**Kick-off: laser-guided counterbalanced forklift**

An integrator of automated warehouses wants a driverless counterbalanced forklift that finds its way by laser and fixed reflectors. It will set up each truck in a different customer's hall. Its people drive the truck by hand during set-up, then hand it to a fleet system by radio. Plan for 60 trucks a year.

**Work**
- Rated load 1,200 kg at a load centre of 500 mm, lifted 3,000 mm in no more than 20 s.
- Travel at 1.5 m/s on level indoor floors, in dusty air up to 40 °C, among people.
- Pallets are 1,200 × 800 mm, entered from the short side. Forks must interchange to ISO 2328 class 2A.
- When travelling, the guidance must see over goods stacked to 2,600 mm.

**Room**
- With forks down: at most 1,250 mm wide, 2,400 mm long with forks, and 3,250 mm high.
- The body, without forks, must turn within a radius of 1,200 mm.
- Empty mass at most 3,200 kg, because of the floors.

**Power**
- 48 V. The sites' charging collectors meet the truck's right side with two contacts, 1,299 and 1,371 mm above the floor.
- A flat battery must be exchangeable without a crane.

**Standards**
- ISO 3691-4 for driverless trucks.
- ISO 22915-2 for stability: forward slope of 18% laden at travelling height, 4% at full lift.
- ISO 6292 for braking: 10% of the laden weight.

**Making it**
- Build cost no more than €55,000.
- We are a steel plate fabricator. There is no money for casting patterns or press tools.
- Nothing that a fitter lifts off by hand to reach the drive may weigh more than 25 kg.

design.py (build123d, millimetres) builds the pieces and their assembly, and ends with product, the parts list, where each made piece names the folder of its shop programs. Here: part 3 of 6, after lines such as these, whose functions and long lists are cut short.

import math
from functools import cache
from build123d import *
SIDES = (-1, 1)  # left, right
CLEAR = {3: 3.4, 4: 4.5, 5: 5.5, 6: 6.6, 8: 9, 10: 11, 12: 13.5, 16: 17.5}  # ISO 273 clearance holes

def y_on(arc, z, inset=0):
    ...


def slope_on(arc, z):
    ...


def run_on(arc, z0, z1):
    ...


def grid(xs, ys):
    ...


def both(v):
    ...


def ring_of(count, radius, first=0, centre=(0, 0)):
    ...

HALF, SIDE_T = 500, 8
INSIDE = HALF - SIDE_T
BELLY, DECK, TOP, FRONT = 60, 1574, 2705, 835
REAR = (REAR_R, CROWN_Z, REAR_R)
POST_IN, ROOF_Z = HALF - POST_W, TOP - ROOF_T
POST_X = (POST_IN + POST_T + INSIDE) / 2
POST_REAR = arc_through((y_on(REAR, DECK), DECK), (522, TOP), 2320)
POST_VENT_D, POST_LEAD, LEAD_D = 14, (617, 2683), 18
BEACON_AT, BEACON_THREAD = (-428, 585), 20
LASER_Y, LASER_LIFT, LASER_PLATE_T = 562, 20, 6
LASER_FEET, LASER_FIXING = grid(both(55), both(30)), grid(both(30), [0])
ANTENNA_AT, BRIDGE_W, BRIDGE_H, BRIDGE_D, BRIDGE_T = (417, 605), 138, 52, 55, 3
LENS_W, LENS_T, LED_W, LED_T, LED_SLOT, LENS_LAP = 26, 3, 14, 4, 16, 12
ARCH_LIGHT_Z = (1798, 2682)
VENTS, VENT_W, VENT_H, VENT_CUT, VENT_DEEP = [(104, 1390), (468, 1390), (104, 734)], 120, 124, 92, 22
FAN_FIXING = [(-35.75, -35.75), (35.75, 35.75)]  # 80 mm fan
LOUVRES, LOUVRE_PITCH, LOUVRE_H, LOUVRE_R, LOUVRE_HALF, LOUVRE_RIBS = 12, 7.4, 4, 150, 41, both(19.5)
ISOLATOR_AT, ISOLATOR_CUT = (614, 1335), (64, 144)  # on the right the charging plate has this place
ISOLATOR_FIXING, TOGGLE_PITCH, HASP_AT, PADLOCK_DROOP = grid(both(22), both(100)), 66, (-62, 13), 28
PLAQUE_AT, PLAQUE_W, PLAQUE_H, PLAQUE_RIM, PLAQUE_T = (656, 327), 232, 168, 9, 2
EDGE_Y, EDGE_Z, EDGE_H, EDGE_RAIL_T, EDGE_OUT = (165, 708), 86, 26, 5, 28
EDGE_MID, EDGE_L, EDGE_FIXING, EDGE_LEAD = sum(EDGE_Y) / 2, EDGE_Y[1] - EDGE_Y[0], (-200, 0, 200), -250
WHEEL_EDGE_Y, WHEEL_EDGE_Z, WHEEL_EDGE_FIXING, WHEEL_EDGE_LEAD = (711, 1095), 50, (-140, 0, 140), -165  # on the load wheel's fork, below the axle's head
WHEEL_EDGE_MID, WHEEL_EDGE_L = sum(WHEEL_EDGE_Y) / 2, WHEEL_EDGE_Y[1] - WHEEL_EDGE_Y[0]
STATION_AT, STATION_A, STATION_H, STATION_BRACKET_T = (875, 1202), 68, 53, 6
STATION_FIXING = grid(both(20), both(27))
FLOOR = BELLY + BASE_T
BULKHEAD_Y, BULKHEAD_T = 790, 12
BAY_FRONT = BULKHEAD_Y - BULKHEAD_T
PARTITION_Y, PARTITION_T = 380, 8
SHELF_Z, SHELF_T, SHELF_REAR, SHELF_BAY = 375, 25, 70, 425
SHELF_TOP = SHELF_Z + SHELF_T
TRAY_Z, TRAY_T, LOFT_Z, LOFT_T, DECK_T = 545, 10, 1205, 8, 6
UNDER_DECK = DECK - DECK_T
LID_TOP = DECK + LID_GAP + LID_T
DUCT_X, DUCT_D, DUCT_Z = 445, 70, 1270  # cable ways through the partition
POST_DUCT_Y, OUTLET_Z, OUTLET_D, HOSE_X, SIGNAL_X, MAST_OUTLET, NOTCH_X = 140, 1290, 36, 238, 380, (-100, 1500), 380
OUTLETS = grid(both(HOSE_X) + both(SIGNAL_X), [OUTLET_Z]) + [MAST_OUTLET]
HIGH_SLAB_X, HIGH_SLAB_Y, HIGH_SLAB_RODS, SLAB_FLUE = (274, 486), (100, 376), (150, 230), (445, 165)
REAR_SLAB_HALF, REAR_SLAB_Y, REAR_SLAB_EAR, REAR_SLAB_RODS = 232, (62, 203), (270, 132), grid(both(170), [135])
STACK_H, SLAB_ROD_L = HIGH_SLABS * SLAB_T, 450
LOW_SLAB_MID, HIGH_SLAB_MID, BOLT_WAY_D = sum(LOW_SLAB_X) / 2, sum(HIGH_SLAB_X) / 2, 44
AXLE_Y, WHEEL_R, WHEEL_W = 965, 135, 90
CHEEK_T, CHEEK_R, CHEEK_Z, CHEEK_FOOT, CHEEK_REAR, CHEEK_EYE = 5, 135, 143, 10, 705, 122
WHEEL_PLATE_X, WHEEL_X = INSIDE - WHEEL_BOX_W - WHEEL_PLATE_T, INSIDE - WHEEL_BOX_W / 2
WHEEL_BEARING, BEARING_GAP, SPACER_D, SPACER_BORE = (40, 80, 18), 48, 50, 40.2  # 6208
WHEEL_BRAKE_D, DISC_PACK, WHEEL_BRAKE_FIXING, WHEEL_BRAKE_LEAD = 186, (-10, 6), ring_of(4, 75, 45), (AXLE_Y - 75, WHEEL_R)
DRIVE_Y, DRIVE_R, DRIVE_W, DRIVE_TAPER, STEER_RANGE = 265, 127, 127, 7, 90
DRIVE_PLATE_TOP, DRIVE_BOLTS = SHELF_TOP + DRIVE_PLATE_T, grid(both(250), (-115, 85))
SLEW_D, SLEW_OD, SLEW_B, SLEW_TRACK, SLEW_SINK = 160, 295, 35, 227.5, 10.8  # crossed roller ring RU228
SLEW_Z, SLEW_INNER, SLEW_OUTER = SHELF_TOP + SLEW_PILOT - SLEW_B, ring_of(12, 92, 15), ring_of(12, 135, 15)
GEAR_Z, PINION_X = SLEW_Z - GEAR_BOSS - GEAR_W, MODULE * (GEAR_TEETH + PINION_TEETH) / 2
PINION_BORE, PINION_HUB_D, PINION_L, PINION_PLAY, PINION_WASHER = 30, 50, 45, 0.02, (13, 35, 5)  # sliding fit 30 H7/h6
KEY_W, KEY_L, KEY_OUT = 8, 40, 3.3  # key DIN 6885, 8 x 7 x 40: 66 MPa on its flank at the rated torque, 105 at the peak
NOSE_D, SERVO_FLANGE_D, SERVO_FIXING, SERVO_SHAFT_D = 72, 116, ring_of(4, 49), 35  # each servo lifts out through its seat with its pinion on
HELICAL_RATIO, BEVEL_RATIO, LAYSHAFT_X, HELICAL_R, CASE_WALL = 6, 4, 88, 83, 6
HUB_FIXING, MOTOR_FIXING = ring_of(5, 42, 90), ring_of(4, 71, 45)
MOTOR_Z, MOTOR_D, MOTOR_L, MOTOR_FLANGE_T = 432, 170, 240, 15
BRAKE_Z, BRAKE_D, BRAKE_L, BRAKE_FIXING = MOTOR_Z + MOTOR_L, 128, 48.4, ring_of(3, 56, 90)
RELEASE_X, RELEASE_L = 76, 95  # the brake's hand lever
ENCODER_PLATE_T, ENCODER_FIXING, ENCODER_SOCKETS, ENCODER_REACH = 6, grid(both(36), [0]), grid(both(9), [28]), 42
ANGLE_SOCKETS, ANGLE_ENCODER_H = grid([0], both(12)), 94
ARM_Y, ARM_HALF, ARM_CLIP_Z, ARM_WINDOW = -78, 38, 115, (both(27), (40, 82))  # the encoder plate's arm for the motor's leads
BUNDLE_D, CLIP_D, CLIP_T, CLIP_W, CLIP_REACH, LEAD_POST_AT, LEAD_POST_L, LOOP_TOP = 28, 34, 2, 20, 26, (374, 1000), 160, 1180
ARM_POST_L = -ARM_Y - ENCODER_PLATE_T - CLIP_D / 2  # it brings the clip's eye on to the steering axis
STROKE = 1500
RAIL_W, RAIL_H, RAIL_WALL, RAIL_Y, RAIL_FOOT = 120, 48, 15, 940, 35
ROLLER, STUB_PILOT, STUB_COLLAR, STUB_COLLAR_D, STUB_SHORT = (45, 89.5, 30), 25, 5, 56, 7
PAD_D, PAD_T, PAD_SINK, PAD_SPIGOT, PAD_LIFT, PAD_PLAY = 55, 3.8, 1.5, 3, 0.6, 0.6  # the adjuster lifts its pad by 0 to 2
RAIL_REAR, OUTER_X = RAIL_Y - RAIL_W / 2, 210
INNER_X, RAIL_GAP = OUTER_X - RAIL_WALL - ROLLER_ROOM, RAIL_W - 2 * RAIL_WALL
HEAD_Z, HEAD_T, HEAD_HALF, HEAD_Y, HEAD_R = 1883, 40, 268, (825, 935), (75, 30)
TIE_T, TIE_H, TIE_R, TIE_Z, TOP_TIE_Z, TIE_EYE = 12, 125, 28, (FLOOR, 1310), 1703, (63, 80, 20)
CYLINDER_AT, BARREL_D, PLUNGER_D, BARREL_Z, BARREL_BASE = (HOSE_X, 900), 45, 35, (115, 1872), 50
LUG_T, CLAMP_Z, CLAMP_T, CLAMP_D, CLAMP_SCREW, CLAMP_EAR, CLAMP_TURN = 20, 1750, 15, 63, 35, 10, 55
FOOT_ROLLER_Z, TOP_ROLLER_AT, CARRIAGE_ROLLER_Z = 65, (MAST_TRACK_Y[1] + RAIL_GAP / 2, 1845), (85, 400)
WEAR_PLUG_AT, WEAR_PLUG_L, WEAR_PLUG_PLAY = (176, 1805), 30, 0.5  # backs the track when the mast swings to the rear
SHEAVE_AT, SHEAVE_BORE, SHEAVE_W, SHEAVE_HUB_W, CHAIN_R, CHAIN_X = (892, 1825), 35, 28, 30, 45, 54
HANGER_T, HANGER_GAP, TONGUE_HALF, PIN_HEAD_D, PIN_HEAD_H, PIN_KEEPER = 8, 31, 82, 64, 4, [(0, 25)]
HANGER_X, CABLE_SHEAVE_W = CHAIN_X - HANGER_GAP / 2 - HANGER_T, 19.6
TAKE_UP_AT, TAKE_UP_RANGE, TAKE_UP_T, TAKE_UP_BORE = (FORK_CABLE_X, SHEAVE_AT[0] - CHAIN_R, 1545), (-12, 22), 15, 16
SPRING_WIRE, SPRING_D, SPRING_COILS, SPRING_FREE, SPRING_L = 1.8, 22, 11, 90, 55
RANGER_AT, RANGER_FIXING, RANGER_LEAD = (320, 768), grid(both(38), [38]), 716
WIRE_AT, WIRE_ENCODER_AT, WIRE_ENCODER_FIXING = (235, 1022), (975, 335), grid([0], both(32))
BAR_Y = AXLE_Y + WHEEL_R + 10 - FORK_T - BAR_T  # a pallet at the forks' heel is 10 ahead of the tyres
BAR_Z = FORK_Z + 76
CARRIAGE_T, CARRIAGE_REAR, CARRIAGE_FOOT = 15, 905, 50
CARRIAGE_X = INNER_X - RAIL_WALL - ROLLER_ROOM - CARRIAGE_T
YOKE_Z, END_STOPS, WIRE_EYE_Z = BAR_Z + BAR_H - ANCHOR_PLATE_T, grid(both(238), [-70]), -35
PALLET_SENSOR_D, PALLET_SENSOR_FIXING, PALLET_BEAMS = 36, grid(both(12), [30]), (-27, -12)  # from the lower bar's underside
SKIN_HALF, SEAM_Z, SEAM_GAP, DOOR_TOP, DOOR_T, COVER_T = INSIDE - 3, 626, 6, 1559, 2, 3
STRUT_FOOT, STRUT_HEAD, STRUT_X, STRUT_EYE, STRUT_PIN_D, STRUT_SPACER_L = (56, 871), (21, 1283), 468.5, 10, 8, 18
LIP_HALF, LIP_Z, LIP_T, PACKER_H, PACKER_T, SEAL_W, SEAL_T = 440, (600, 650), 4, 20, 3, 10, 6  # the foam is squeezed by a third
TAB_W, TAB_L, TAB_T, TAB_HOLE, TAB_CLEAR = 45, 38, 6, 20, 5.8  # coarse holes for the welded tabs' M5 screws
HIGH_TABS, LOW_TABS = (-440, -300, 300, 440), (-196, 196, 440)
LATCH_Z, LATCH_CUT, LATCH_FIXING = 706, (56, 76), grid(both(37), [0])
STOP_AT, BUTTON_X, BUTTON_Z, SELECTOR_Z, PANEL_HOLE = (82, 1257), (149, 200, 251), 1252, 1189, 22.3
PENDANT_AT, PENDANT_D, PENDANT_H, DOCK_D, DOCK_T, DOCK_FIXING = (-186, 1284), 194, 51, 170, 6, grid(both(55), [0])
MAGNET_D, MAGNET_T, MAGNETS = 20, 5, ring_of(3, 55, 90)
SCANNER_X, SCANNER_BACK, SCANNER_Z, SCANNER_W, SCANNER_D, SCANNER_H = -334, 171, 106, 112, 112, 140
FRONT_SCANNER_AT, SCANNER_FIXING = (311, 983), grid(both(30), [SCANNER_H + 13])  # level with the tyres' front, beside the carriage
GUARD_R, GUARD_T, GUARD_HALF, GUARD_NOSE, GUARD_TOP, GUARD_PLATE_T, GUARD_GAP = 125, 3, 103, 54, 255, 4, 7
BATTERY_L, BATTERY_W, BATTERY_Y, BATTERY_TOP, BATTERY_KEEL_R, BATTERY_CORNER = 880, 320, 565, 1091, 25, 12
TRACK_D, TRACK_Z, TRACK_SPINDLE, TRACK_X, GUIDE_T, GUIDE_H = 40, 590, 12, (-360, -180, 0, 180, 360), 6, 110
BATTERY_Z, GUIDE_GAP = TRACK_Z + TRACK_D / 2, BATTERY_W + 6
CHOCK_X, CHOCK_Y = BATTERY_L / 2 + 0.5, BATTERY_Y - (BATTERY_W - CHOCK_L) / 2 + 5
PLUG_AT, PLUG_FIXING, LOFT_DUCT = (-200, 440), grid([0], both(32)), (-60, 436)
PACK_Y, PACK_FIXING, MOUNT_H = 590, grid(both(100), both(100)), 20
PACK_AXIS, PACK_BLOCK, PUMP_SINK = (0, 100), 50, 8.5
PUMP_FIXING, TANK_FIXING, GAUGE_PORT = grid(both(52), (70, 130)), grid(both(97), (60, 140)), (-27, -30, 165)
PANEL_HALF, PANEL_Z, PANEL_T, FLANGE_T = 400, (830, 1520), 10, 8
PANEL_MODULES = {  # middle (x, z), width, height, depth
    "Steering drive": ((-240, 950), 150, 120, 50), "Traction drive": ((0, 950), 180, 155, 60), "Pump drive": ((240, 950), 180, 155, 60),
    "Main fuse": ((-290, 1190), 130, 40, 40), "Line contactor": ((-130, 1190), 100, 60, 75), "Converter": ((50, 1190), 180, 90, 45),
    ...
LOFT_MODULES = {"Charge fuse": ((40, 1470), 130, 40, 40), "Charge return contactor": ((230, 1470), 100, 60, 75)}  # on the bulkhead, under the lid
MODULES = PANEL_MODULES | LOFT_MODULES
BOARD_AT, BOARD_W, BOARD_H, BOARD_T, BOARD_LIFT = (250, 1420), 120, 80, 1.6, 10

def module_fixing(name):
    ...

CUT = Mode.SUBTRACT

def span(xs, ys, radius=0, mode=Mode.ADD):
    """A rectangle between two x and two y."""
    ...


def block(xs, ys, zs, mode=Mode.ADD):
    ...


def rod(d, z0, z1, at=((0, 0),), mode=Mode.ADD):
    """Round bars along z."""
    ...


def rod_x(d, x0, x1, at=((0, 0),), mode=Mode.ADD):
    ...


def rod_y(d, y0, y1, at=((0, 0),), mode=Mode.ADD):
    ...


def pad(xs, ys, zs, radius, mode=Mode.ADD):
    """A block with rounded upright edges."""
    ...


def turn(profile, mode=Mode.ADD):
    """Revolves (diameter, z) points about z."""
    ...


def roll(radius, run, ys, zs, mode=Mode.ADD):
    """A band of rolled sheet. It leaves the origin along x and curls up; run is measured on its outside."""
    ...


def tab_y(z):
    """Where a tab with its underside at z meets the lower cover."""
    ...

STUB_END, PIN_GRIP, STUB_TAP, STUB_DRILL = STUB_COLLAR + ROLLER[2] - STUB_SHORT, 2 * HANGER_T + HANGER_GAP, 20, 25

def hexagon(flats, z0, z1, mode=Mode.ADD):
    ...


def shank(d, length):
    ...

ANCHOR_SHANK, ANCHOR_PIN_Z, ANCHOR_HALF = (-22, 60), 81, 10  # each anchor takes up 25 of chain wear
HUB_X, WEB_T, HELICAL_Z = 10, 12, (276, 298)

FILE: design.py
@cache
def make_layshaft():
    """Helical wheel above, bevel pinion below."""
    helical = 2 * LAYSHAFT_X * HELICAL_RATIO / (HELICAL_RATIO + 1) - 0.4
    with BuildPart() as shaft:
        turn([(0, DRIVE_R + 45), (22, DRIVE_R + 45), (30, DRIVE_R + 62), (30, HELICAL_Z[0]), (helical, HELICAL_Z[0]), (helical, HELICAL_Z[1]),
              (30, HELICAL_Z[1]), (30, HELICAL_Z[1] + 11.8), (0, HELICAL_Z[1] + 11.8)])
    return shaft.part


@cache
def make_motor_rotor():
    """Cage rotor on one shaft, from the helical pinion up through brake and encoder."""
    pinion, top = 2 * LAYSHAFT_X / (HELICAL_RATIO + 1), BRAKE_Z + BRAKE_L + 30
    with BuildPart() as rotor:
        turn([(0, HELICAL_Z[0]), (pinion, HELICAL_Z[0]), (pinion, HELICAL_Z[1] + 3), (30, HELICAL_Z[1] + 3), (30, MOTOR_Z + 55), (89, MOTOR_Z + 55),
              (89, BRAKE_Z - 55), (30, BRAKE_Z - 55), (30, BRAKE_Z), (20, BRAKE_Z), (20, top), (0, top)])
    return rotor.part


@cache
def make_motor_stator():
    with BuildPart() as stator:
        rod(MOTOR_D, 0, MOTOR_L)
        with Locations((0, 0, MOTOR_L / 2)):
            with PolarLocations(MOTOR_D / 2, 36, 5):
                Box(12, 6, MOTOR_L - 60, mode=CUT)  # cooling ribs
        turn([(0, 0), (30.1, 0), (30.1, 20), (110, 20), (110, 50), (90, 50), (90, MOTOR_L - 50), (110, MOTOR_L - 50), (110, MOTOR_L - 20),
              (30.1, MOTOR_L - 20), (30.1, MOTOR_L), (0, MOTOR_L)], CUT)
        with Locations((0, 0, MOTOR_L / 2 + MOTOR_FLANGE_T)):
            with PolarLocations(math.hypot(*MOTOR_FIXING[0]) + 11, 4, 45):
                Box(40, 18, MOTOR_L, mode=CUT)  # ways for the driver
        rod(CLEAR[8], 0, MOTOR_FLANGE_T, MOTOR_FIXING, CUT)
        rod(6, MOTOR_L - 19, MOTOR_L, BRAKE_FIXING, CUT)
        block(both(35), (-MOTOR_D / 2 - 22, 10 - MOTOR_D / 2), (MOTOR_L - 70, MOTOR_L - 5))  # terminal box
    return stator.part


@cache
def make_brake_body():
    """With its hand lever, which is reached through the door and locks the brake off for towing."""
    lever = [(RELEASE_X, 0)]
    with BuildPart() as body:
        turn([(35, 9), (BRAKE_D - 1, 9), (BRAKE_D - 1, 16), (BRAKE_D, 16), (BRAKE_D, BRAKE_L), (35, BRAKE_L)])
        rod(10, 0, 9, BRAKE_FIXING)
        rod(6.4, 0, BRAKE_L, BRAKE_FIXING, CUT)
        block((BRAKE_D / 2 - 4, RELEASE_X + 7), both(12), (18, 32))
        rod(8, 32, RELEASE_L, lever)
        rod(16, RELEASE_L - 30, RELEASE_L, lever)
    return body.part


@cache
def make_brake_disc():
    with BuildPart() as disc:
        turn([(20, 0), (100, 0), (100, 9), (34, 9), (34, 20), (20, 20)])
    return disc.part


@cache
def make_motor_encoder():
    with BuildPart() as encoder:
        pad(both(43), both(12), (0, 5), 6)
        rod(58, 0, 38)
        rod(20.1, 0, 30, mode=CUT)
        rod(CLEAR[4], 0, 5, ENCODER_FIXING, CUT)
        rod_y(12, 20, ENCODER_REACH, ENCODER_SOCKETS)  # for the drive, and for the speed monitor
    return encoder.part


@cache
def make_slewing_outer():
    """Its screws go in from below."""
    track, mid = SLEW_TRACK + 0.5, SLEW_B / 2
    with BuildPart() as ring:
        turn([(track, 0), (SLEW_OD - 3, 0), (SLEW_OD, 1.5), (SLEW_OD, SLEW_B - 1.5), (SLEW_OD - 3, SLEW_B), (track, SLEW_B), (track, mid + 10), (track + 20, mid), (track, mid - 10)])
        rod(CLEAR[10], 0, SLEW_B, SLEW_OUTER, CUT)
        rod(17.5, 0, SLEW_SINK, SLEW_OUTER, CUT)
    return ring.part


@cache
def make_slewing_inner():
    track, mid = SLEW_TRACK - 0.5, SLEW_B / 2
    with BuildPart() as ring:
        turn([(SLEW_D + 3, 0), (track, 0), (track, mid - 10), (SLEW_TRACK, mid - 10), (SLEW_TRACK + 20, mid), (SLEW_TRACK, mid + 10), (track, mid + 10),
              (track, SLEW_B), (SLEW_D, SLEW_B), (SLEW_D, 1.5)])
        rod(CLEAR[10], 0, SLEW_B, SLEW_INNER, CUT)
        rod(17.5, SLEW_B - SLEW_SINK, SLEW_B, SLEW_INNER, CUT)
    return ring.part


NOSE_L, SERVO_FLANGE_T = DRIVE_PLATE_TOP - GEAR_Z - PINION_L - 5, 10


def servo_flange():
    """Flange and bearing nose that the steering motor and its encoder have in common."""
    bore = SERVO_SHAFT_D + 0.1
    turn([(bore, -NOSE_L), (NOSE_D - 2, -NOSE_L), (NOSE_D, 1 - NOSE_L), (NOSE_D, 0), (SERVO_FLANGE_D, 0), (SERVO_FLANGE_D, SERVO_FLANGE_T), (0, SERVO_FLANGE_T), (0, 0), (bore, 0)])
    rod(CLEAR[6], 0, SERVO_FLANGE_T, SERVO_FIXING, CUT)


@cache
def make_steering_motor():
    with BuildPart() as motor:
        servo_flange()
        rod(80, SERVO_FLANGE_T, 115)  # planetary gear
        pad(both(40), both(40), (115, 250), 10)
        rod(64, 250, 275)  # resolver
        rod(26, 275, 295)  # socket
    return motor.part


@cache
def make_steering_encoder():
    with BuildPart() as encoder:
        servo_flange()
        turn([(0, SERVO_FLANGE_T), (64, SERVO_FLANGE_T), (64, 30), (58, 30), (58, 78), (54, 80), (0, 80)])
        rod(14, 80, ANGLE_ENCODER_H, ANGLE_SOCKETS)  # one socket for each channel
    return encoder.part


@cache
def make_servo_shaft():
    """With its fitted key, and a tapped end; z = 0 is the pinion's underside."""
    seat, top, key = PINION_BORE - PINION_PLAY, DRIVE_PLATE_TOP - GEAR_Z - 0.1, (PINION_L - KEY_L) / 2
    with BuildPart() as shaft:
        turn([(0, 0.5), (PINION_BORE - 1, 0.5), (seat, 1), (seat, PINION_L), (SERVO_SHAFT_D, PINION_L), (SERVO_SHAFT_D, top), (0, top)])
        block((0, PINION_BORE / 2 + KEY_OUT - 0.3), both(KEY_W / 2 - 0.01), (key, key + KEY_L))
        rod(12, 0, 28, mode=CUT)
    return shaft.part


# ---------------------------------------------------------------- hydraulics, as bought
BARREL_L, PORT_Z, PORT_FACE = BARREL_Z[1] - BARREL_Z[0], 36, 18
BANJO_D, BANJO_W, BANJO_STUB = 24, 26, 30


@cache
def make_barrel():
    stop = BARREL_BASE + 30 + STROKE
    with BuildPart() as barrel:
        turn([(0, 0), (BARREL_D - 2, 0), (BARREL_D, 1), (BARREL_D, BARREL_L - 22), (BARREL_D - 1.5, BARREL_L - 21), (BARREL_D, BARREL_L - 20), (BARREL_D, BARREL_L),
              (PLUNGER_D + 0.1, BARREL_L), (PLUNGER_D + 0.1, stop), (38, stop), (38, BARREL_BASE), (0, BARREL_BASE)])
        rod(12, 0, 22, mode=CUT)
        rod_y(BANJO_D + 1, -BARREL_D, -PORT_FACE, [(0, PORT_Z)], CUT)  # spot face
        rod_y(13.2, -BARREL_D, 13 - PORT_FACE, [(0, PORT_Z)], CUT)  # G1/4
        rod_y(6, -BARREL_D, 3, [(0, PORT_Z)], CUT)
        rod(6, PORT_Z, BARREL_BASE, mode=CUT)
    return barrel.part


PLUNGER_L = HEAD_Z - BARREL_Z[0] - BARREL_BASE


@cache
def make_plunger():
    with BuildPart() as plunger:
        turn([(0, 0), (37.9, 0), (37.9, 30), (PLUNGER_D, 30), (PLUNGER_D, PLUNGER_L - 1), (PLUNGER_D - 2, PLUNGER_L), (0, PLUNGER_L)])
        rod(12, PLUNGER_L - 26, PLUNGER_L, mode=CUT)
    return plunger.part


@cache
def make_burst_valve():
    """A hollow banjo bolt with the valve inside: only its hexagon turns."""
    with BuildPart() as valve:
        rod(13.2, -11, BANJO_W)
        hexagon(19, BANJO_W, BANJO_W + 8)
        rod(6, -11, BANJO_W - 5, mode=CUT)
        rod_y(5, *both(7), [(0, BANJO_W - 8)], CUT)
    return valve.part


@cache
def make_hose_banjo():
    """The eye under the burst valve's head, with its sealing edges; its stub takes the hose."""
    with BuildPart() as eye:
        rod(BANJO_D, 0, BANJO_W)
        rod_y(14, 0, BANJO_STUB, [(0, BANJO_W - 8)])
        rod(13.3, 0, BANJO_W, mode=CUT)
        rod(19, BANJO_W - 12, BANJO_W - 4, mode=CUT)
        rod_y(5, 0, BANJO_STUB, [(0, BANJO_W - 8)], CUT)
    return eye.part


@cache
def make_pressure_sensor():
    with BuildPart() as sensor:
        rod(13.2, -12, 0)  # G1/4
        hexagon(22, 0, 10)
        rod(21, 10, 50)
        rod(12, 50, 62)  # socket
    return sensor.part


@cache
def make_valve_block():
    """Foot, manifold with check, relief and lowering valves, and the gear pump with its filter."""
    with BuildPart() as manifold:
        pad(both(120), both(115), (0, FLANGE_T), 12)
        block(both(PACK_BLOCK), both(65), (FLANGE_T, 165))
        block((-PACK_BLOCK, 14 - PACK_BLOCK), both(107), (35, 165))  # flange for the tank
        rod(CLEAR[8], 0, FLANGE_T, PACK_FIXING, CUT)
        rod(36, 165, 225, [(15, -30)])  # proportional coil
        rod(24, 165, 195, [(-22, 30), (22, 30)])  # relief and check valves
        rod_y(20, 65, 85, grid(both(20), [100]))  # two outlets
        rod(13.2, GAUGE_PORT[2] - 14, GAUGE_PORT[2], [GAUGE_PORT[:2]], CUT)  # G1/4, on the cylinders' side of the valves
        block((-130, -PACK_BLOCK), both(40), (60, 140))  # pump
        rod(40, 25, 60, [(-100, 0)])  # suction filter
        rod_x(CLEAR[8], *both(PACK_BLOCK), PUMP_FIXING, CUT)
        rod_x(14, -PACK_BLOCK, PUMP_SINK - PACK_BLOCK, PUMP_FIXING, CUT)
        rod_x(6, -PACK_BLOCK, 14 - PACK_BLOCK, TANK_FIXING, CUT)
        rod_x(12, -PACK_BLOCK, PACK_BLOCK, [PACK_AXIS], CUT)
    return manifold.part

@cache
def make_pump_motor():
    with BuildPart() as motor:
        rod_x(11.9, -PACK_BLOCK + 1, PACK_BLOCK, [PACK_AXIS])  # shaft and coupling
        rod_x(146, PACK_BLOCK, 75, [PACK_AXIS])
        rod_x(160, 75, 300, [PACK_AXIS])
        rod_x(140, 300, 320, [PACK_AXIS])
        block((210, 280), both(35), (170, 200))  # terminal box
        rod_x(8, PACK_BLOCK, PACK_BLOCK + 22, PUMP_FIXING, CUT)
    return motor.part


@cache
def make_oil_tank():
    with BuildPart() as tank:
        block((-PACK_BLOCK - FLANGE_T, -PACK_BLOCK), both(107), (45, 155))
        for wall, mode in ((0, Mode.ADD), (3, CUT)):
            with BuildSketch(Plane.YZ.offset(-PACK_BLOCK - wall)):
                span(both(85 - wall), (15 + wall, 185 - wall), 25 - wall)
            extrude(amount=2 * wall - 250, mode=mode)
        block((-PACK_BLOCK - 3, -PACK_BLOCK), both(44), (22, 145), CUT)
        rod(44, 184, 210, [(-240, 0)])  # filler with breather
        rod_x(CLEAR[6], -PACK_BLOCK - FLANGE_T, -PACK_BLOCK, TANK_FIXING, CUT)
    return tank.part


@cache
def make_rubber_mount():
    with BuildPart() as mount:
        turn([(8, MOUNT_H), (30, MOUNT_H), (30, 0), (8, 0), *shank(8, 10), (0, MOUNT_H - 11), (8, MOUNT_H - 11)])
    return mount.part


# ---------------------------------------------------------------- supply and controls, as bought
BATTERY_H, BATTERY_WALL = BATTERY_TOP - BATTERY_Z, 5
CELL_TOP, CELLS = BATTERY_H - 45, grid([72 * (k - 5.5) for k in range(12)], both(77))
POLES = [(x, y - 48) for x, y in CELLS[:2]]


def battery_form(inset, top):
    """Its long lower edges are bent round, to pass the opening's corners, and its upright edges lead it into the guides."""
    with BuildPart(mode=Mode.PRIVATE) as form:
        with BuildSketch(Plane.YZ) as end:
            span(both(BATTERY_W / 2 - inset), (inset, top))
            fillet(end.vertices().group_by(Axis.Y)[0], BATTERY_KEEL_R - inset)
        extrude(amount=BATTERY_L / 2, both=True)
        pad(both(BATTERY_L / 2 - inset), both(BATTERY_W / 2 - inset), (0, top), BATTERY_CORNER - inset, Mode.INTERSECT)
    return form.part


@cache
def make_battery_tray():
    with BuildPart() as tray:
        add(battery_form(0, BATTERY_H))
        chamfer(tray.edges().group_by(Axis.Z)[-1], 3)
        add(battery_form(BATTERY_WALL, BATTERY_H), mode=CUT)
        with BuildSketch(Plane.YZ):  # lifting eyes
            with Locations(*grid(both(98), [BATTERY_H - 26])):
                SlotOverall(24, 18, rotation=90)
        extrude(amount=BATTERY_L, both=True, mode=CUT)
    return tray.part


@cache
def make_battery_cells():
    """24 lead cells in series, with their links and filler caps."""
    with BuildPart() as cells:
        add(battery_form(BATTERY_WALL, CELL_TOP - 6))
        with Locations(*[(x, y, CELL_TOP - 3) for x, y in CELLS]):
            Box(69, 148, 6)
        rod(30, CELL_TOP, CELL_TOP + 14, CELLS)
        with Locations(*[(x + 36, y + 48 * (-1) ** (k // 2), CELL_TOP + 5) for k, (x, y) in enumerate(CELLS[:-2])]):
            Box(90, 18, 10)
        with Locations((CELLS[-1][0], 0, CELL_TOP + 5)):
            Box(18, 80, 10)
        rod(20, CELL_TOP, CELL_TOP + 16, POLES)
    return cells.part


@cache
def make_battery_roller():
    with BuildPart() as roller:
        rod(TRACK_D, *both(GUIDE_GAP / 2 - 0.5))
        rod(TRACK_SPINDLE, *both(GUIDE_GAP / 2 + GUIDE_T))
    return roller.part


@cache
def make_battery_plug():
    with BuildPart() as plug:
        pad(both(15), both(42), (0, FLANGE_T), 5)
        pad(both(70), both(22), (0, 38), 6)
        rod(CLEAR[6], 0, FLANGE_T, PLUG_FIXING, CUT)
    return plug.part


@cache
def make_isolator():
    """z = 0 is the side plate's outer face."""
    with BuildPart() as body:
        pad(both(37), both(110), (-SIDE_T - 62, -SIDE_T), 5)
        pad(both(ISOLATOR_CUT[0] / 2 - 1), both(ISOLATOR_CUT[1] / 2 - 1), (-SIDE_T, -4), 4)
        block(both(9), (HASP_AT[0] - 1, HASP_AT[0] + 1), (-4, HASP_AT[1] + 9))
        rod_y(11, HASP_AT[0] - 2, HASP_AT[0] + 2, [(0, HASP_AT[1])], CUT)
        rod(4, -SIDE_T - 11, -SIDE_T, ISOLATOR_FIXING, CUT)
        rod(10, -18, -4, grid([0], both(TOGGLE_PITCH / 2)), CUT)
        with BuildSketch(Plane.XY.offset(-4)):  # a slot behind each toggle
            with GridLocations(0, TOGGLE_PITCH, 1, 2):
                SlotOverall(50, 12, rotation=90)
        extrude(amount=-3, mode=CUT)
        rod(16, -SIDE_T - 72, -SIDE_T - 62, grid(both(16), both(70)))  # terminals
    return body.part


@cache
def make_isolator_toggle():
    with BuildPart() as toggle:
        rod(30, 0, 5)
        pad(both(14), both(9), (5, 30), 8)
        fillet(toggle.edges().group_by(Axis.Z)[-1], 5)
        rod(10.04, -13, 0)
    return toggle.part


CHARGE_BARS, CHARGE_DEEP = grid([0], both(36)), 26


@cache
def make_charging_plate():
    """The station's sprung collector meets its two bars, which are dead until the charge contactor closes. z = 0 is the side plate's outer face."""
    with BuildPart() as body:
        pad(both(37), both(110), (-SIDE_T - CHARGE_DEEP, -SIDE_T), 5)
        pad(both(ISOLATOR_CUT[0] / 2 - 1), both(ISOLATOR_CUT[1] / 2 - 1), (-SIDE_T, 0), 4)
        rod(4, -SIDE_T - 11, -SIDE_T, ISOLATOR_FIXING, CUT)
        rod(10, -SIDE_T - CHARGE_DEEP, 0, CHARGE_BARS, CUT)
    return body.part


@cache
def make_charging_bar():
    with BuildPart() as bar:
        pad(both(29), both(24), (0, 4), 3)
        chamfer(bar.edges().group_by(Axis.Z)[-1], 2)
        rod(10, -SIDE_T - CHARGE_DEEP - 12, 0)
    return bar.part


SHACKLE_R, SHACKLE_L = 12, 26


@cache
def make_shackle():
    """Its crown is at the origin, and its legs point along +z."""
    with BuildPart() as shackle:
        with BuildLine(Plane.YZ) as bow:
            Line((-SHACKLE_R, SHACKLE_L + 6), (-SHACKLE_R, SHACKLE_R))
            ThreePointArc((-SHACKLE_R, SHACKLE_R), (0, 0), (SHACKLE_R, SHACKLE_R))
            Line((SHACKLE_R, SHACKLE_R), (SHACKLE_R, SHACKLE_L + 6))
        with BuildSketch(Plane((0, -SHACKLE_R, SHACKLE_L + 6))):
            Circle(2)
        sweep(path=bow.wire())
    return shackle.part


@cache
def make_padlock():
    with BuildPart() as lock:
        pad(both(8), both(19), (SHACKLE_L, SHACKLE_L + 38), 4)
        rod(4, SHACKLE_L, SHACKLE_L + 6, grid([0], both(SHACKLE_R)), CUT)
    return lock.part


def module_base(name):
    """Mounting flange of a panel device; gives the half width left for its body, its half height and depth."""
    _, w, h, deep = MODULES[name]
    pad(both(w / 2), both(h / 2), (0, FLANGE_T), 4)
    rod(CLEAR[5], 0, FLANGE_T, module_fixing(name), CUT)
    return w / 2 - 16, h / 2, deep


@cache
def make_motor_drive(name):
    with BuildPart() as drive:
        w, h, deep = module_base(name)
        pad(both(w), both(h - 2), (FLANGE_T, deep), 8)
        rod(14, deep, deep + 12, grid((-w / 2, 0, w / 2), [14 - h]) + grid(both(w / 2), [h - 14]))  # U V W, B+ B-
        pad(both(26), both(11), (deep, deep + 16), 3)  # signal plug
    return drive.part


@cache
def make_fuse(name):
    with BuildPart() as fuse:
        w, h, deep = module_base(name)
        block(both(w), both(h - 4), (FLANGE_T, deep - 18))
        rod(16, deep - 18, deep, grid(both(w - 14), [0]))
        block(both(w - 14), both(9), (deep - 16, deep - 8))
    return fuse.part


@cache
def make_contactor(name):
    with BuildPart() as contactor:
        w, h, deep = module_base(name)
        rod(2 * h - 6, FLANGE_T, deep - 30)
        pad(both(w), both(h - 6), (deep - 30, deep), 4)
        rod(14, deep, deep + 12, grid(both(w / 2), [0]))
    return contactor.part


@cache
def make_ribbed_module(name, ribs, rib_w):
    """A converter with its fins, or a row of terminals or of plug-in modules."""
    with BuildPart() as module:
        w, h, deep = module_base(name)
        block(both(w), both(h), (FLANGE_T, deep - 10))
        with Locations((0, 0, deep - 5)):
            with GridLocations(2 * w / ribs, 0, ribs, 1):
                Box(rib_w, 2 * h - 16, 10)
    return module.part


@cache
def make_computer():
    with BuildPart() as computer:
        w, h, deep = module_base("Vehicle computer")
        pad(both(w), both(h), (FLANGE_T, deep), 6)
        rod_y(16, -h - 14, -h, grid(range(-75, 76, 30), [30]))  # M12 sockets
    return computer.part


# ---------------------------------------------------------------- sensors, lights and switches, as bought
SCAN_Z, SCAN_Y, SCAN_D = (18, 66), -SCANNER_W / 2, (88, 100)
SOCKET_D, SOCKET_L, SCANNER_SOCKET = 15, 14, 30  # M12 connectors, IEC 61076-2-101


@cache
def make_scanner():
    """It hangs head down and looks to -y; the origin is the middle of its back's lower edge."""
    with BuildPart() as housing:
        pad(both(SCANNER_W / 2), (SCAN_Y - 10, 0), (0, SCANNER_H), 8)
        rod(SCANNER_W - 0.5, 0, SCANNER_H, [(0, SCAN_Y)])
        block(both(SCANNER_W), (-SCANNER_D, -26), SCAN_Z, CUT)
        rod(SCAN_D[1] + 1, *SCAN_Z, [(0, SCAN_Y)], CUT)
        block(both(37), (-FLANGE_T, 0), (SCANNER_H, SCANNER_H + 22))
        rod_y(CLEAR[6], -FLANGE_T, 0, SCANNER_FIXING, CUT)
        block(both(30), (-SCANNER_D, 6 - SCANNER_D), (100, 116), CUT)  # display
        rod(SOCKET_D, SCANNER_H, SCANNER_H + SOCKET_L, [(0, -SCANNER_SOCKET)])
    return housing.part


@cache
def make_scanner_window():
    with BuildPart() as window:
        turn([(0, SCAN_Z[0]), *zip(SCAN_D, SCAN_Z), (0, SCAN_Z[1])])
    return window.part


LASER_W, LASER_D, LASER_H, LASER_SOCKET_Z = 101, 66, 136, 30


@cache
def make_navigation_laser():
    w, d = LASER_W / 2, LASER_D / 2
    with BuildPart() as body:
        pad(both(w), both(d), (0, LASER_H), 8)
        for s in SIDES:  # scoops for the head's screws
            block((s * 4, s * 28), (-d, 7 - d), (LASER_H - 24, LASER_H - 5), CUT)
            block((s * (w - 5), s * w), (12 - d, d), (LASER_H - 24, LASER_H - 8), CUT)
            block((s * 6, s * 30), (-d, 3 - d), (9, 14), CUT)
        rod_y(5, -d, 6 - d, grid(both(w - 9), (36, 100, LASER_H - 10)), CUT)
        rod(6, 0, 14, LASER_FIXING, CUT)
        rod(18, -LASER_PLATE_T - LASER_LIFT + 2, 0)  # vent plug, through the plate
        lead, mouth = POST_LEAD[0] - LASER_Y, LASER_SOCKET_Z + SOCKET_L
        block(both(12), (d, lead + 10), (mouth, mouth + 22))  # angled connector
        rod(SOCKET_D, LASER_SOCKET_Z, mouth, [(0, lead)])
    return body.part


@cache
def make_laser_head():
    with BuildPart() as head:
        turn([(0, 0), (66, 0), (66, 3), (58, 3), (50, 48), (0, 48)])
        fillet(head.edges().sort_by(Axis.Z)[-1], 9)
    return head.part


BEACON_BASE_H = 46


@cache
def make_beacon_base():
    with BuildPart() as base:
        turn([(12, -12), (BEACON_THREAD, -12), (BEACON_THREAD, 0), (78, 0), (76, BEACON_BASE_H), (0, BEACON_BASE_H), (0, 10), (12, 10)])
    return base.part


@cache
def make_beacon_lens():
    with BuildPart() as lens:
        turn([(0, 0), (75, 0), (68, 68), (0, 68)])
        fillet(lens.edges().sort_by(Axis.Z)[-1], 9)
    return lens.part


@cache
def make_antenna():
    with BuildPart() as antenna:
        pad(both(46), both(26), (0, 31), 12)
        fillet(antenna.edges().group_by(Axis.Z)[-1], 7)
        rod(16, -14, 0)
    return antenna.part


@cache
def make_height_sensor():
    """Laser rangefinder in its bracket, looking up."""
    with BuildPart() as sensor:
        with BuildSketch(Plane.XZ) as outline:
            Polygon((-50, 0), (50, 0), (50, 20), (32, 82), (-50, 82), align=None)
            fillet(outline.vertices().group_by(Axis.Y)[-1], 12)
        extrude(amount=28, both=True)
        block(both(48), (28, 47), (0, 5))
        rod(CLEAR[5], 0, 5, RANGER_FIXING, CUT)
        rod(18, 79, 82, grid((-24, 4), [0]), CUT)  # lenses
        for s in SIDES:  # two slanting seams on each cheek
            with Locations(*[Location((x, s * 28, 45), (0, 52, 0)) for x in (-18, -4)]):
                Box(110, 2, 1.5, mode=CUT)
        block((-54, -50), both(28), (62, 74))  # lip of the hood
        rod_x(9, 44, 56, [(-16, 28)])  # adjusting screw
    return sensor.part


@cache
def make_pallet_sensor():
    """Hangs behind the lower bar and looks out beneath it, at the pallet's middle block or its deck; z = 0 is the bar's underside."""
    with BuildPart() as sensor:
        pad(both(20), (-PALLET_SENSOR_D, 0), (PALLET_BEAMS[0] - 10, PALLET_SENSOR_FIXING[0][1] + 10), 3)
        rod_y(CLEAR[5], -PALLET_SENSOR_D, 0, PALLET_SENSOR_FIXING, CUT)
        rod_y(12, -2, 0, grid([0], PALLET_BEAMS), CUT)
        rod_y(SOCKET_D, -PALLET_SENSOR_D - SOCKET_L, -PALLET_SENSOR_D)
    return sensor.part


WIRE_OUTLET = (WIRE_AT[1] - WIRE_ENCODER_AT[0], 52, WIRE_AT[0] - OUTER_X)


@cache
def make_wire_encoder():
    """z = 0 lies on the outer rail; the wire leaves upward, along y."""
    with BuildPart() as encoder:
        pad((-10, 30), both(40), (0, FLANGE_T), 4)
        pad((10, 58), both(36), (0, 46), 8)
        rod_y(12, 36, WIRE_OUTLET[1], [WIRE_OUTLET[::2]])
        rod_x(SOCKET_D, 10 - SOCKET_L, 10, [(0, 32)])
        rod(CLEAR[6], 0, FLANGE_T, WIRE_ENCODER_FIXING, CUT)
    return encoder.part


@cache
def make_arch_led():
    with BuildPart() as strip:
        roll(POST_REAR[2], (LENS_LAP + 3, run_on(POST_REAR, *ARCH_LIGHT_Z) - LENS_LAP - 3), both(LED_W / 2), (0, LED_T))
    return strip.part


@cache
def make_led(length):
    with BuildPart() as strip:
        block(both(LED_W / 2), both(length / 2 - LENS_LAP - 3), (-LED_T, 0))
    return strip.part


@cache
def make_vent():
    """Louvred grille that snaps into the side plate."""
    half = VENT_CUT / 2 - 0.1
    with BuildPart() as vent:
        pad(both(VENT_W / 2), both(VENT_H / 2), (0, 6), 3)
        block(both(half), both(half), (-VENT_DEEP, 0))
        block(both(half - 2), both(half - 2), (6 - VENT_DEEP, 3), CUT)
        rod(76, -VENT_DEEP, 0, mode=CUT)
        rod(10, -VENT_DEEP, 12 - VENT_DEEP, FAN_FIXING)  # bosses for a fan
        rod(4, -VENT_DEEP, 0, FAN_FIXING, CUT)
        with BuildSketch(mode=Mode.PRIVATE) as louvre:  # arched, and crossed by two ribs
            with Locations((0, LOUVRE_H - LOUVRE_R)):
                Circle(LOUVRE_R)
                Circle(LOUVRE_R - LOUVRE_H, mode=CUT)
            span(both(LOUVRE_HALF), both(LOUVRE_HALF), mode=Mode.INTERSECT)
            with Locations(*grid(LOUVRE_RIBS, [0])):
                Rectangle(3, VENT_H, mode=CUT)
        with BuildSketch(Plane.XY.offset(1)):
            with GridLocations(0, LOUVRE_PITCH, 1, LOUVRES):
                add(louvre.sketch)
        extrude(amount=5, mode=CUT)
        for s in SIDES:  # barbs
            block(both(10), (s * half, s * (half + 0.7)), (-SIDE_T - 2, -SIDE_T))
    return vent.part


@cache
def make_vent_filter():
    half = VENT_CUT / 2 - 2.1
    with BuildPart() as mat:
        block(both(half), both(half), (-5, 3))
    return mat.part


@cache
def make_fan():
    with BuildPart() as fan:
        pad(both(40), both(40), (-25, 0), 4)
        rod(76, -25, 0, mode=CUT)
        rod(34, -25, -2)
        with Locations((0, 0, -23.5)):
            with PolarLocations(27, 4):
                Box(24, 4, 3)
        with Locations((0, 0, -12)):
            with PolarLocations(26, 7):
                Box(21, 18, 1.2, rotation=(40, 0, 0))
        rod(CLEAR[4], -25, 0, FAN_FIXING, CUT)
    return fan.part


@cache
def make_safety_edge(length):
    with BuildPart() as edge:
        with BuildSketch(Plane.YZ):
            span(both(EDGE_H / 2), (EDGE_RAIL_T, EDGE_OUT - EDGE_H / 2))
            with Locations((0, EDGE_OUT - EDGE_H / 2)):
                Circle(EDGE_H / 2)
            span(both(EDGE_H), (0, EDGE_RAIL_T), mode=CUT)
        extrude(amount=length / 2, both=True)
    return edge.part


@cache
def make_static_strap():
    """Hangs from its screw at the origin and trails on the floor."""
    with BuildPart() as strap:
        with BuildSketch(Plane.YZ):
            with BuildLine():
                Polyline((-24, 0), (12, 0), (12, -3), (-24, -3))
                ThreePointArc((-24, -3), (-30.5, -5.5), (-34, -12))
                ThreePointArc((-34, -12), (-55, -43), (-90, -BELLY))
                Line((-90, -BELLY), (-91, 3 - BELLY))
                ThreePointArc((-91, 3 - BELLY), (-57, -40.5), (-37, -11.5))
                ThreePointArc((-37, -11.5), (-32.5, -3.3), (-24, 0))
            make_face()
        extrude(amount=10, both=True)
        rod(CLEAR[6], -3, 0, mode=CUT)
    return strap.part


@cache
def make_switch_barrel(bezel_h):
    """Body of a 22 mm panel switch; z = 0 is the face of the door."""
    with BuildPart() as barrel:
        turn([(0, -18), (22, -18), (22, 0), (29.5, 0), (29.5, bezel_h - 2), (26, bezel_h), (22.5, bezel_h), (22.5, 3), (0, 3)])
    return barrel.part


@cache
def make_switch_nut():
    with BuildPart() as nut:
        turn([(22, 0), (29, 0), (29, -6), (22, -6)])
        rod(2.4, -6, 0, ring_of(12, 14.5), CUT)
    return nut.part


@cache
def make_contact_block():
    with BuildPart() as contacts:
        pad(both(15), both(20), (-24, -14), 2)
        rod(22, -18, -14, mode=CUT)
        for s in SIDES:
            block((s * 0.2, s * 10), both(19), (-50, -24))
        rod(6, -50, -47, grid(both(5), both(13)), CUT)
    return contacts.part


@cache
def make_button_cap():
    with BuildPart() as cap:
        turn([(0, 3), (22.3, 3), (22.3, 10.5), (20.5, 11.5), (0, 11.5)])
    return cap.part


@cache
def make_selector_knob(reach):
    """A grip, or with more reach a key."""
    with BuildPart() as knob:
        rod(22.3, 3, 12)
        with BuildSketch(Plane.YZ):
            span(both(11), (9, reach), 5)
        extrude(amount=2.5, both=True)
    return knob.part


@cache
def make_mushroom():
    with BuildPart() as head:
        turn([(0, 3), (22.3, 3), (22.3, 18), (28, 20), (28, 39), (0, 39)])
        fillet(head.edges().sort_by(Axis.Z)[-1], 7)
    return head.part


@cache
def make_stop_station():
    """z = 0 is the lid's face."""
    with BuildPart() as box:
        pad(both(STATION_A / 2), both(STATION_A / 2), (-STATION_H, 0), 5)
        rod(22, -18, 0, mode=CUT)
        rod(4, -STATION_H, 10 - STATION_H, STATION_FIXING, CUT)
        rod(6, -2, 0, grid(both(27), both(27)), CUT)
    return box.part


@cache
def make_pendant():
    """Hand control with two thumb levers, two knobs and a cable boot; magnets hold it on its dock."""
    d, h = PENDANT_D, PENDANT_H
    with BuildPart() as pendant:
        turn([(0, 0), (d - 16, 0), (d, 8), (d, h - 10), (d - 8, h - 2), (d - 20, h), (d - 24, h - 2), (0, h - 2)])
        with BuildSketch(Plane.XY.offset(h - 2)):
            Circle(d / 2 - 12)
            Polygon((-42, 42), (42, 42), (90, 100), (-90, 100), align=None, mode=Mode.INTERSECT)
        extrude(amount=3)
        rod(28, h - 2, h + 5, [(-45, 62)])
        rod(30, h - 2, h + 20, [(40, 62)])
        rod_y(40, -d / 2 - 12, 20 - d / 2, [(0, 27)])
        for angle in (225, 315):
            with Locations(Rot(0, 0, angle)):
                rod_x(9, d / 2 - 5, d / 2 + 26, [(0, 30)])
        rod(MAGNET_D + 0.1, 0, MAGNET_T, MAGNETS, CUT)
        turn([(d - 2, 21), (d, 21), (d, 22), (d - 2, 22)], CUT)  # seam between its two shells
        with Locations((0, 0, h - 20)):  # ends of the rim's grip
            with Locations(*[Rot(0, 0, angle) for angle in (200, 340)]):
                block((d / 2 - 1, d), both(0.6), (-9, 10), CUT)
    return pendant.part


@cache
def make_magnet():
    with BuildPart() as magnet:
        rod(MAGNET_D, 0, MAGNET_T)
        chamfer(magnet.edges().filter_by(GeomType.CIRCLE), 0.2)
    return magnet.part


LATCH_FLANGE_T, CAM_DEEP = 6, 16


@cache
def make_latch_housing():
    with BuildPart() as housing:
        pad(both(44), both(54), (0, LATCH_FLANGE_T), 12)
        block(both(LATCH_CUT[0] / 2 - 0.5), both(LATCH_CUT[1] / 2 - 0.5), (2 - CAM_DEEP, 0))
        rod(64, 1.5, LATCH_FLANGE_T, mode=CUT)
        rod(14.1, -CAM_DEEP, 2, mode=CUT)
        rod(9, LATCH_FLANGE_T - 1, LATCH_FLANGE_T, [(0, 42)], CUT)  # lock barrel
        rod(4, 0, LATCH_FLANGE_T - 1, LATCH_FIXING, CUT)
    return housing.part


@cache
def make_latch_handle():
    with BuildPart() as handle:
        pad(both(24), (9, 20), (1.6, LATCH_FLANGE_T), 4)
        pad(both(11), (-26, 12), (1.6, LATCH_FLANGE_T), 3)
        rod(14, 1.9 - CAM_DEEP, 1.6)
        block(both(4.5), both(4.5), (-CAM_DEEP - 1.6, 1.9 - CAM_DEEP))
        rod(6, -CAM_DEEP - 2, -4, mode=CUT)
    return handle.part


CAM_HALF, CAM_FLAT, CAM_RAMP = 17, 5, 3


@cache
def make_latch_cam():
    """Cranked tongue that reaches down behind the cover's lip; its two wings slope back, and draw the door on to its seal."""
    front, grip = 1.9 - CAM_DEEP, -COVER_T - PACKER_T - LIP_T - 0.6
    wing = [(CAM_FLAT, grip), (CAM_HALF, grip - CAM_RAMP), (CAM_HALF, grip - CAM_RAMP - 4), (CAM_FLAT, grip - 4)]
    with BuildPart() as cam:
        with BuildSketch(Plane.YZ):
            Polygon((12, front), (-47, front), (-53, grip), (-72, grip), (-72, grip - 4), (-55, grip - 4), (-49, front - 4), (12, front - 4), align=None)
        extrude(amount=10, both=True)
        block(both(CAM_HALF), (-72, -55), (grip - 4, grip), CUT)
        with BuildSketch(Plane.XZ.offset(55)):
            Polygon(*reversed(wing), *[(-x, z) for x, z in wing], align=None)
        extrude(amount=17)
        block(both(4.55), both(4.55), (front - 4, front), CUT)
    return cam.part


@cache
def make_door_seal():
    with BuildPart() as seal:
        block(both(LIP_HALF - 5), (LIP_Z[1] - SEAM_Z - 4 - SEAL_W, LIP_Z[1] - SEAM_Z - 4), (0, SEAL_T))
    return seal.part


STRUT_SHUT, STRUT_TUBE_L = math.dist(STRUT_FOOT, STRUT_HEAD), 353


def strut_eye(neck):
    rod_x(16, *both(STRUT_EYE / 2))
    block(both(STRUT_EYE / 2), both(5), (0, neck))
    rod_x(8.1, *both(STRUT_EYE / 2), mode=CUT)


@cache
def make_strut_tube():
    with BuildPart() as tube:
        strut_eye(-24)
        rod(22, -24 - STRUT_TUBE_L, -24)
        rod(10.1, -24 - STRUT_TUBE_L, -30, mode=CUT)
    return tube.part


@cache
def make_strut_rod():
    with BuildPart() as piston:
        strut_eye(24)
        rod(10, 24, 368)
    return piston.part


# ---------------------------------------------------------------- where everything goes
UP, DOWN, AHEAD, ASTERN, RIGHT, LEFT = (0, 0, 1), (0, 0, -1), (0, 1, 0), (0, -1, 0), (1, 0, 0), (-1, 0, 0)
FLIP, MIRROR = Rot(180, 0, 0), Rot(0, 180, 0)


def upright(x, y=0, z=0):
    """For a plate that is drawn in the vehicle's y and z, and is thick toward +x."""
    return Plane((x, y, z), x_dir=AHEAD, z_dir=RIGHT).location


def pair(x, t, y=0, z=0):
    """Such a plate on the left and on the right, with its inner face x from the middle."""
    return [upright(-x - t, y, z), upright(x, y, z)]


def across(y, x=0, z=0):
    """For a plate that is drawn in x and z, and is thick toward the rear."""
    return Plane((x, y, z), x_dir=RIGHT, z_dir=ASTERN).location


def outward(side, x, y, z):
    return Plane((side * x, y, z), x_dir=(0, side, 0), z_dir=(side, 0, 0)).location


def flanks(points, x=HALF):
    return [outward(s, x, *p) for s in SIDES for p in points]


def on_arc(arc, z, x, inset=0):
    """Where a rolled sheet starts on its arc."""
    a, r = slope_on(arc, z), arc[2] - inset
    return Plane((x, arc[0] - r * math.cos(a), arc[1] + r * math.sin(a)), x_dir=(0, math.sin(a), math.cos(a)), z_dir=(0, math.cos(a), -math.sin(a))).location


def on_skin(x, z, out=0):
    """On the curved rear, with z pointing out."""
    a = slope_on(REAR, z)
    return Plane((x, y_on(REAR, z), z), x_dir=RIGHT, z_dir=(0, -math.cos(a), math.sin(a))).location * Pos(0, 0, out)


def spots(frames, points=((0, 0),), z=0, flip=False):
    """Places at these points of each frame; flip for what comes from behind."""
    frames = frames if isinstance(frames, list) else [frames]
    return [f * Pos(x, y, z) * (FLIP if flip else Pos()) for f in frames for x, y in points]


def handed(x, y, z, t):
    """A flat piece on the right, and the same turned over on the left."""
    return [Pos(-x, y, z + t) * MIRROR, Pos(x, y, z)]


FLAT, TURRET, LID = Pos(), Pos(0, DRIVE_Y, 0), Pos(0, 0, LID_TOP)
HUB, PACK, PANEL = upright(0, DRIVE_Y, DRIVE_R), Pos(0, PACK_Y, LOFT_Z + LOFT_T + MOUNT_H), across(PARTITION_Y - PANEL_T)
SERVOS = [Pos(s * PINION_X, DRIVE_Y, DRIVE_PLATE_TOP) for s in SIDES]
PINIONS = [Pos(s * PINION_X, DRIVE_Y, GEAR_Z) for s in SIDES]
MOUNTS = dict.fromkeys(PANEL_MODULES, PANEL) | dict.fromkeys(LOFT_MODULES, across(BAY_FRONT))
WHEELS, AXLES = flanks([(AXLE_Y, WHEEL_R)], WHEEL_X), flanks([(AXLE_Y, WHEEL_R)])
WHEEL_BEARINGS = [w * Pos(0, 0, z) for w in WHEELS for z in (-BEARING_GAP / 2 - WHEEL_BEARING[2], BEARING_GAP / 2)]
STUBS = flanks([(RAIL_Y, FOOT_ROLLER_Z)], INNER_X) + spots(flanks([TOP_ROLLER_AT], OUTER_X - RAIL_WALL), flip=True) + flanks(grid([RAIL_Y], CARRIAGE_ROLLER_Z), CARRIAGE_X + CARRIAGE_T)
ADJUSTERS, PADS = spots(STUBS, z=STUB_END + PAD_LIFT), spots(STUBS, z=STUB_COLLAR + ROLLER[2] + PAD_LIFT)
WEAR_PLUGS = [across(RAIL_REAR, s * WEAR_PLUG_AT[0], WEAR_PLUG_AT[1]) for s in SIDES]
SHEAVES, SHEAVE_PINS, CABLE_SHEAVE = flanks([SHEAVE_AT], CHAIN_X), flanks([SHEAVE_AT], HANGER_X), outward(-1, PIN_HEAD_H - HANGER_X, *SHEAVE_AT)
CYLINDERS = [Pos(s * CYLINDER_AT[0], CYLINDER_AT[1], BARREL_Z[0]) for s in SIDES]
PORTS = [c * Pos(0, -PORT_FACE, PORT_Z) * Rot(90, 0, 0) for c in CYLINDERS]
ANCHORS = [Pos(s * CHAIN_X, SHEAVE_AT[0] + way * CHAIN_R, z) for way, z in ((-1, TOP_TIE_Z), (1, YOKE_Z)) for s in SIDES]
ANCHOR_PINS = [a * upright(ANCHOR_HALF, 0, ANCHOR_PIN_Z) for a in ANCHORS]
SLAB_RODS = spots(FLAT, grid(both(HIGH_SLAB_MID), HIGH_SLAB_RODS), SHELF_TOP + STACK_H) + spots(FLAT, REAR_SLAB_RODS, DRIVE_PLATE_TOP + STACK_H)
TAKE_UP = Pos(TAKE_UP_AT) * Pos(0, 0, -SPRING_L)
SCANNERS = [Pos(SCANNER_X, SCANNER_BACK, SCANNER_Z)] + [Pos(s * FRONT_SCANNER_AT[0], FRONT_SCANNER_AT[1], SCANNER_Z) * Rot(0, 0, 180) for s in SIDES]
GUARD, STAND = Pos(SCANNER_X, GUARD_NOSE, FLOOR), Pos(SCANNER_X, SCANNER_BACK, FLOOR)
LASER, ANTENNA = Pos(0, LASER_Y, TOP + LASER_LIFT), Pos(*ANTENNA_AT, TOP + BRIDGE_H)
ISOLATOR, PLAQUE, STATIONS, EDGES = outward(-1, HALF, *ISOLATOR_AT), outward(-1, HALF, *PLAQUE_AT), flanks([STATION_AT], INSIDE), flanks([(EDGE_MID, EDGE_Z)])
WHEEL_EDGES = flanks([(WHEEL_EDGE_MID, WHEEL_EDGE_Z)], HALF + CHEEK_T)
PADLOCK = ISOLATOR * Pos(0, *HASP_AT) * Rot(PADLOCK_DROOP, 0, 0)
CHARGER, WIRE_ENCODER = outward(1, HALF, *ISOLATOR_AT), outward(1, OUTER_X, *WIRE_ENCODER_AT)
DOCK, LATCH, LIP = on_skin(*PENDANT_AT), on_skin(0, LATCH_Z), on_skin(0, SEAM_Z, -COVER_T - 0.1 - PACKER_T)
BUTTONS, SELECTORS, DOOR_STOP = [on_skin(x, BUTTON_Z) for x in BUTTON_X], [on_skin(x, SELECTOR_Z) for x in BUTTON_X], on_skin(*STOP_AT, 1)
STRUT_WAY = Vector(0, *STRUT_HEAD).sub(Vector(0, *STRUT_FOOT)).normalized()
TABS = [Pos(x, tab_y(z), z) for xs, z in ((HIGH_TABS, SHELF_Z - TAB_T), (LOW_TABS, FLOOR)) for x in xs]
CHOCKS, PLUG = [Pos(s * CHOCK_X, CHOCK_Y, TRAY_Z + TRAY_T) * Rot(0, 0, 90 - 90 * s) for s in SIDES], Pos(*PLUG_AT, LOFT_Z) * FLIP
BOARD, FANS = PANEL * Pos(*BOARD_AT, 0), spots(flanks(VENTS[:1]), z=-VENT_DEEP)
RANGER, PALLET_SENSOR = LID * Pos(*RANGER_AT, 0), Pos(0, BAR_Y, BAR_Z)

ARM_POST = across(DRIVE_Y + ARM_Y + ENCODER_PLATE_T, CLIP_REACH, BRAKE_Z + BRAKE_L + ARM_CLIP_Z) * FLIP
LEAD_CLIPS = [PANEL * Pos(*LEAD_POST_AT, LEAD_POST_L), ARM_POST * Pos(0, 0, ARM_POST_L)]
MOTOR, BRAKE = TURRET * Pos(0, 0, MOTOR_Z), TURRET * Pos(0, 0, BRAKE_Z)
CLAMPS = [place * Rot(0, 0, CLAMP_TURN) for place in handed(*CYLINDER_AT, CLAMP_Z, CLAMP_T)]
GROMMETS = {  # the plate and the place of each
    "Duct grommet": [("Partition-1", across(PARTITION_Y, x, DUCT_Z)) for x in both(DUCT_X)] + [("Pump shelf-1", Pos(*LOFT_DUCT, LOFT_Z + LOFT_T))]
    + [("Deck-1", Pos(x, POST_DUCT_Y, UNDER_DECK) * FLIP) for x in both(POST_X)],
    "Outlet grommet": [("Bulkhead-1", across(BULKHEAD_Y, *p) * FLIP) for p in OUTLETS],
    "Lead grommet": [("Post cheek-1", outward(1, -POST_IN, *POST_LEAD)), ("Sensor plate-1", Pos(0, POST_LEAD[0], TOP)), ("Sensor plate-1", Pos(*ANTENNA_AT, TOP)),
                     ("Lid-1", LID * Pos(RANGER_AT[0], RANGER_LEAD, 0)), ("Door-1", spots(DOCK, z=-DOOR_T, flip=True)[0]),
                     *zip(("Wheel plate-1", "Wheel plate-2"), spots(flanks([WHEEL_BRAKE_LEAD], WHEEL_PLATE_X), flip=True)),
                     ("Anchor plate-1", Pos(*TAKE_UP_AT[:2], TOP_TIE_Z) * FLIP)],
}

PLACES = {
    # chassis and arch
    "Left side plate": pair(INSIDE, SIDE_T)[:1], "Right side plate": pair(INSIDE, SIDE_T)[1:], "Base plate": [Pos(0, 0, BELLY)],
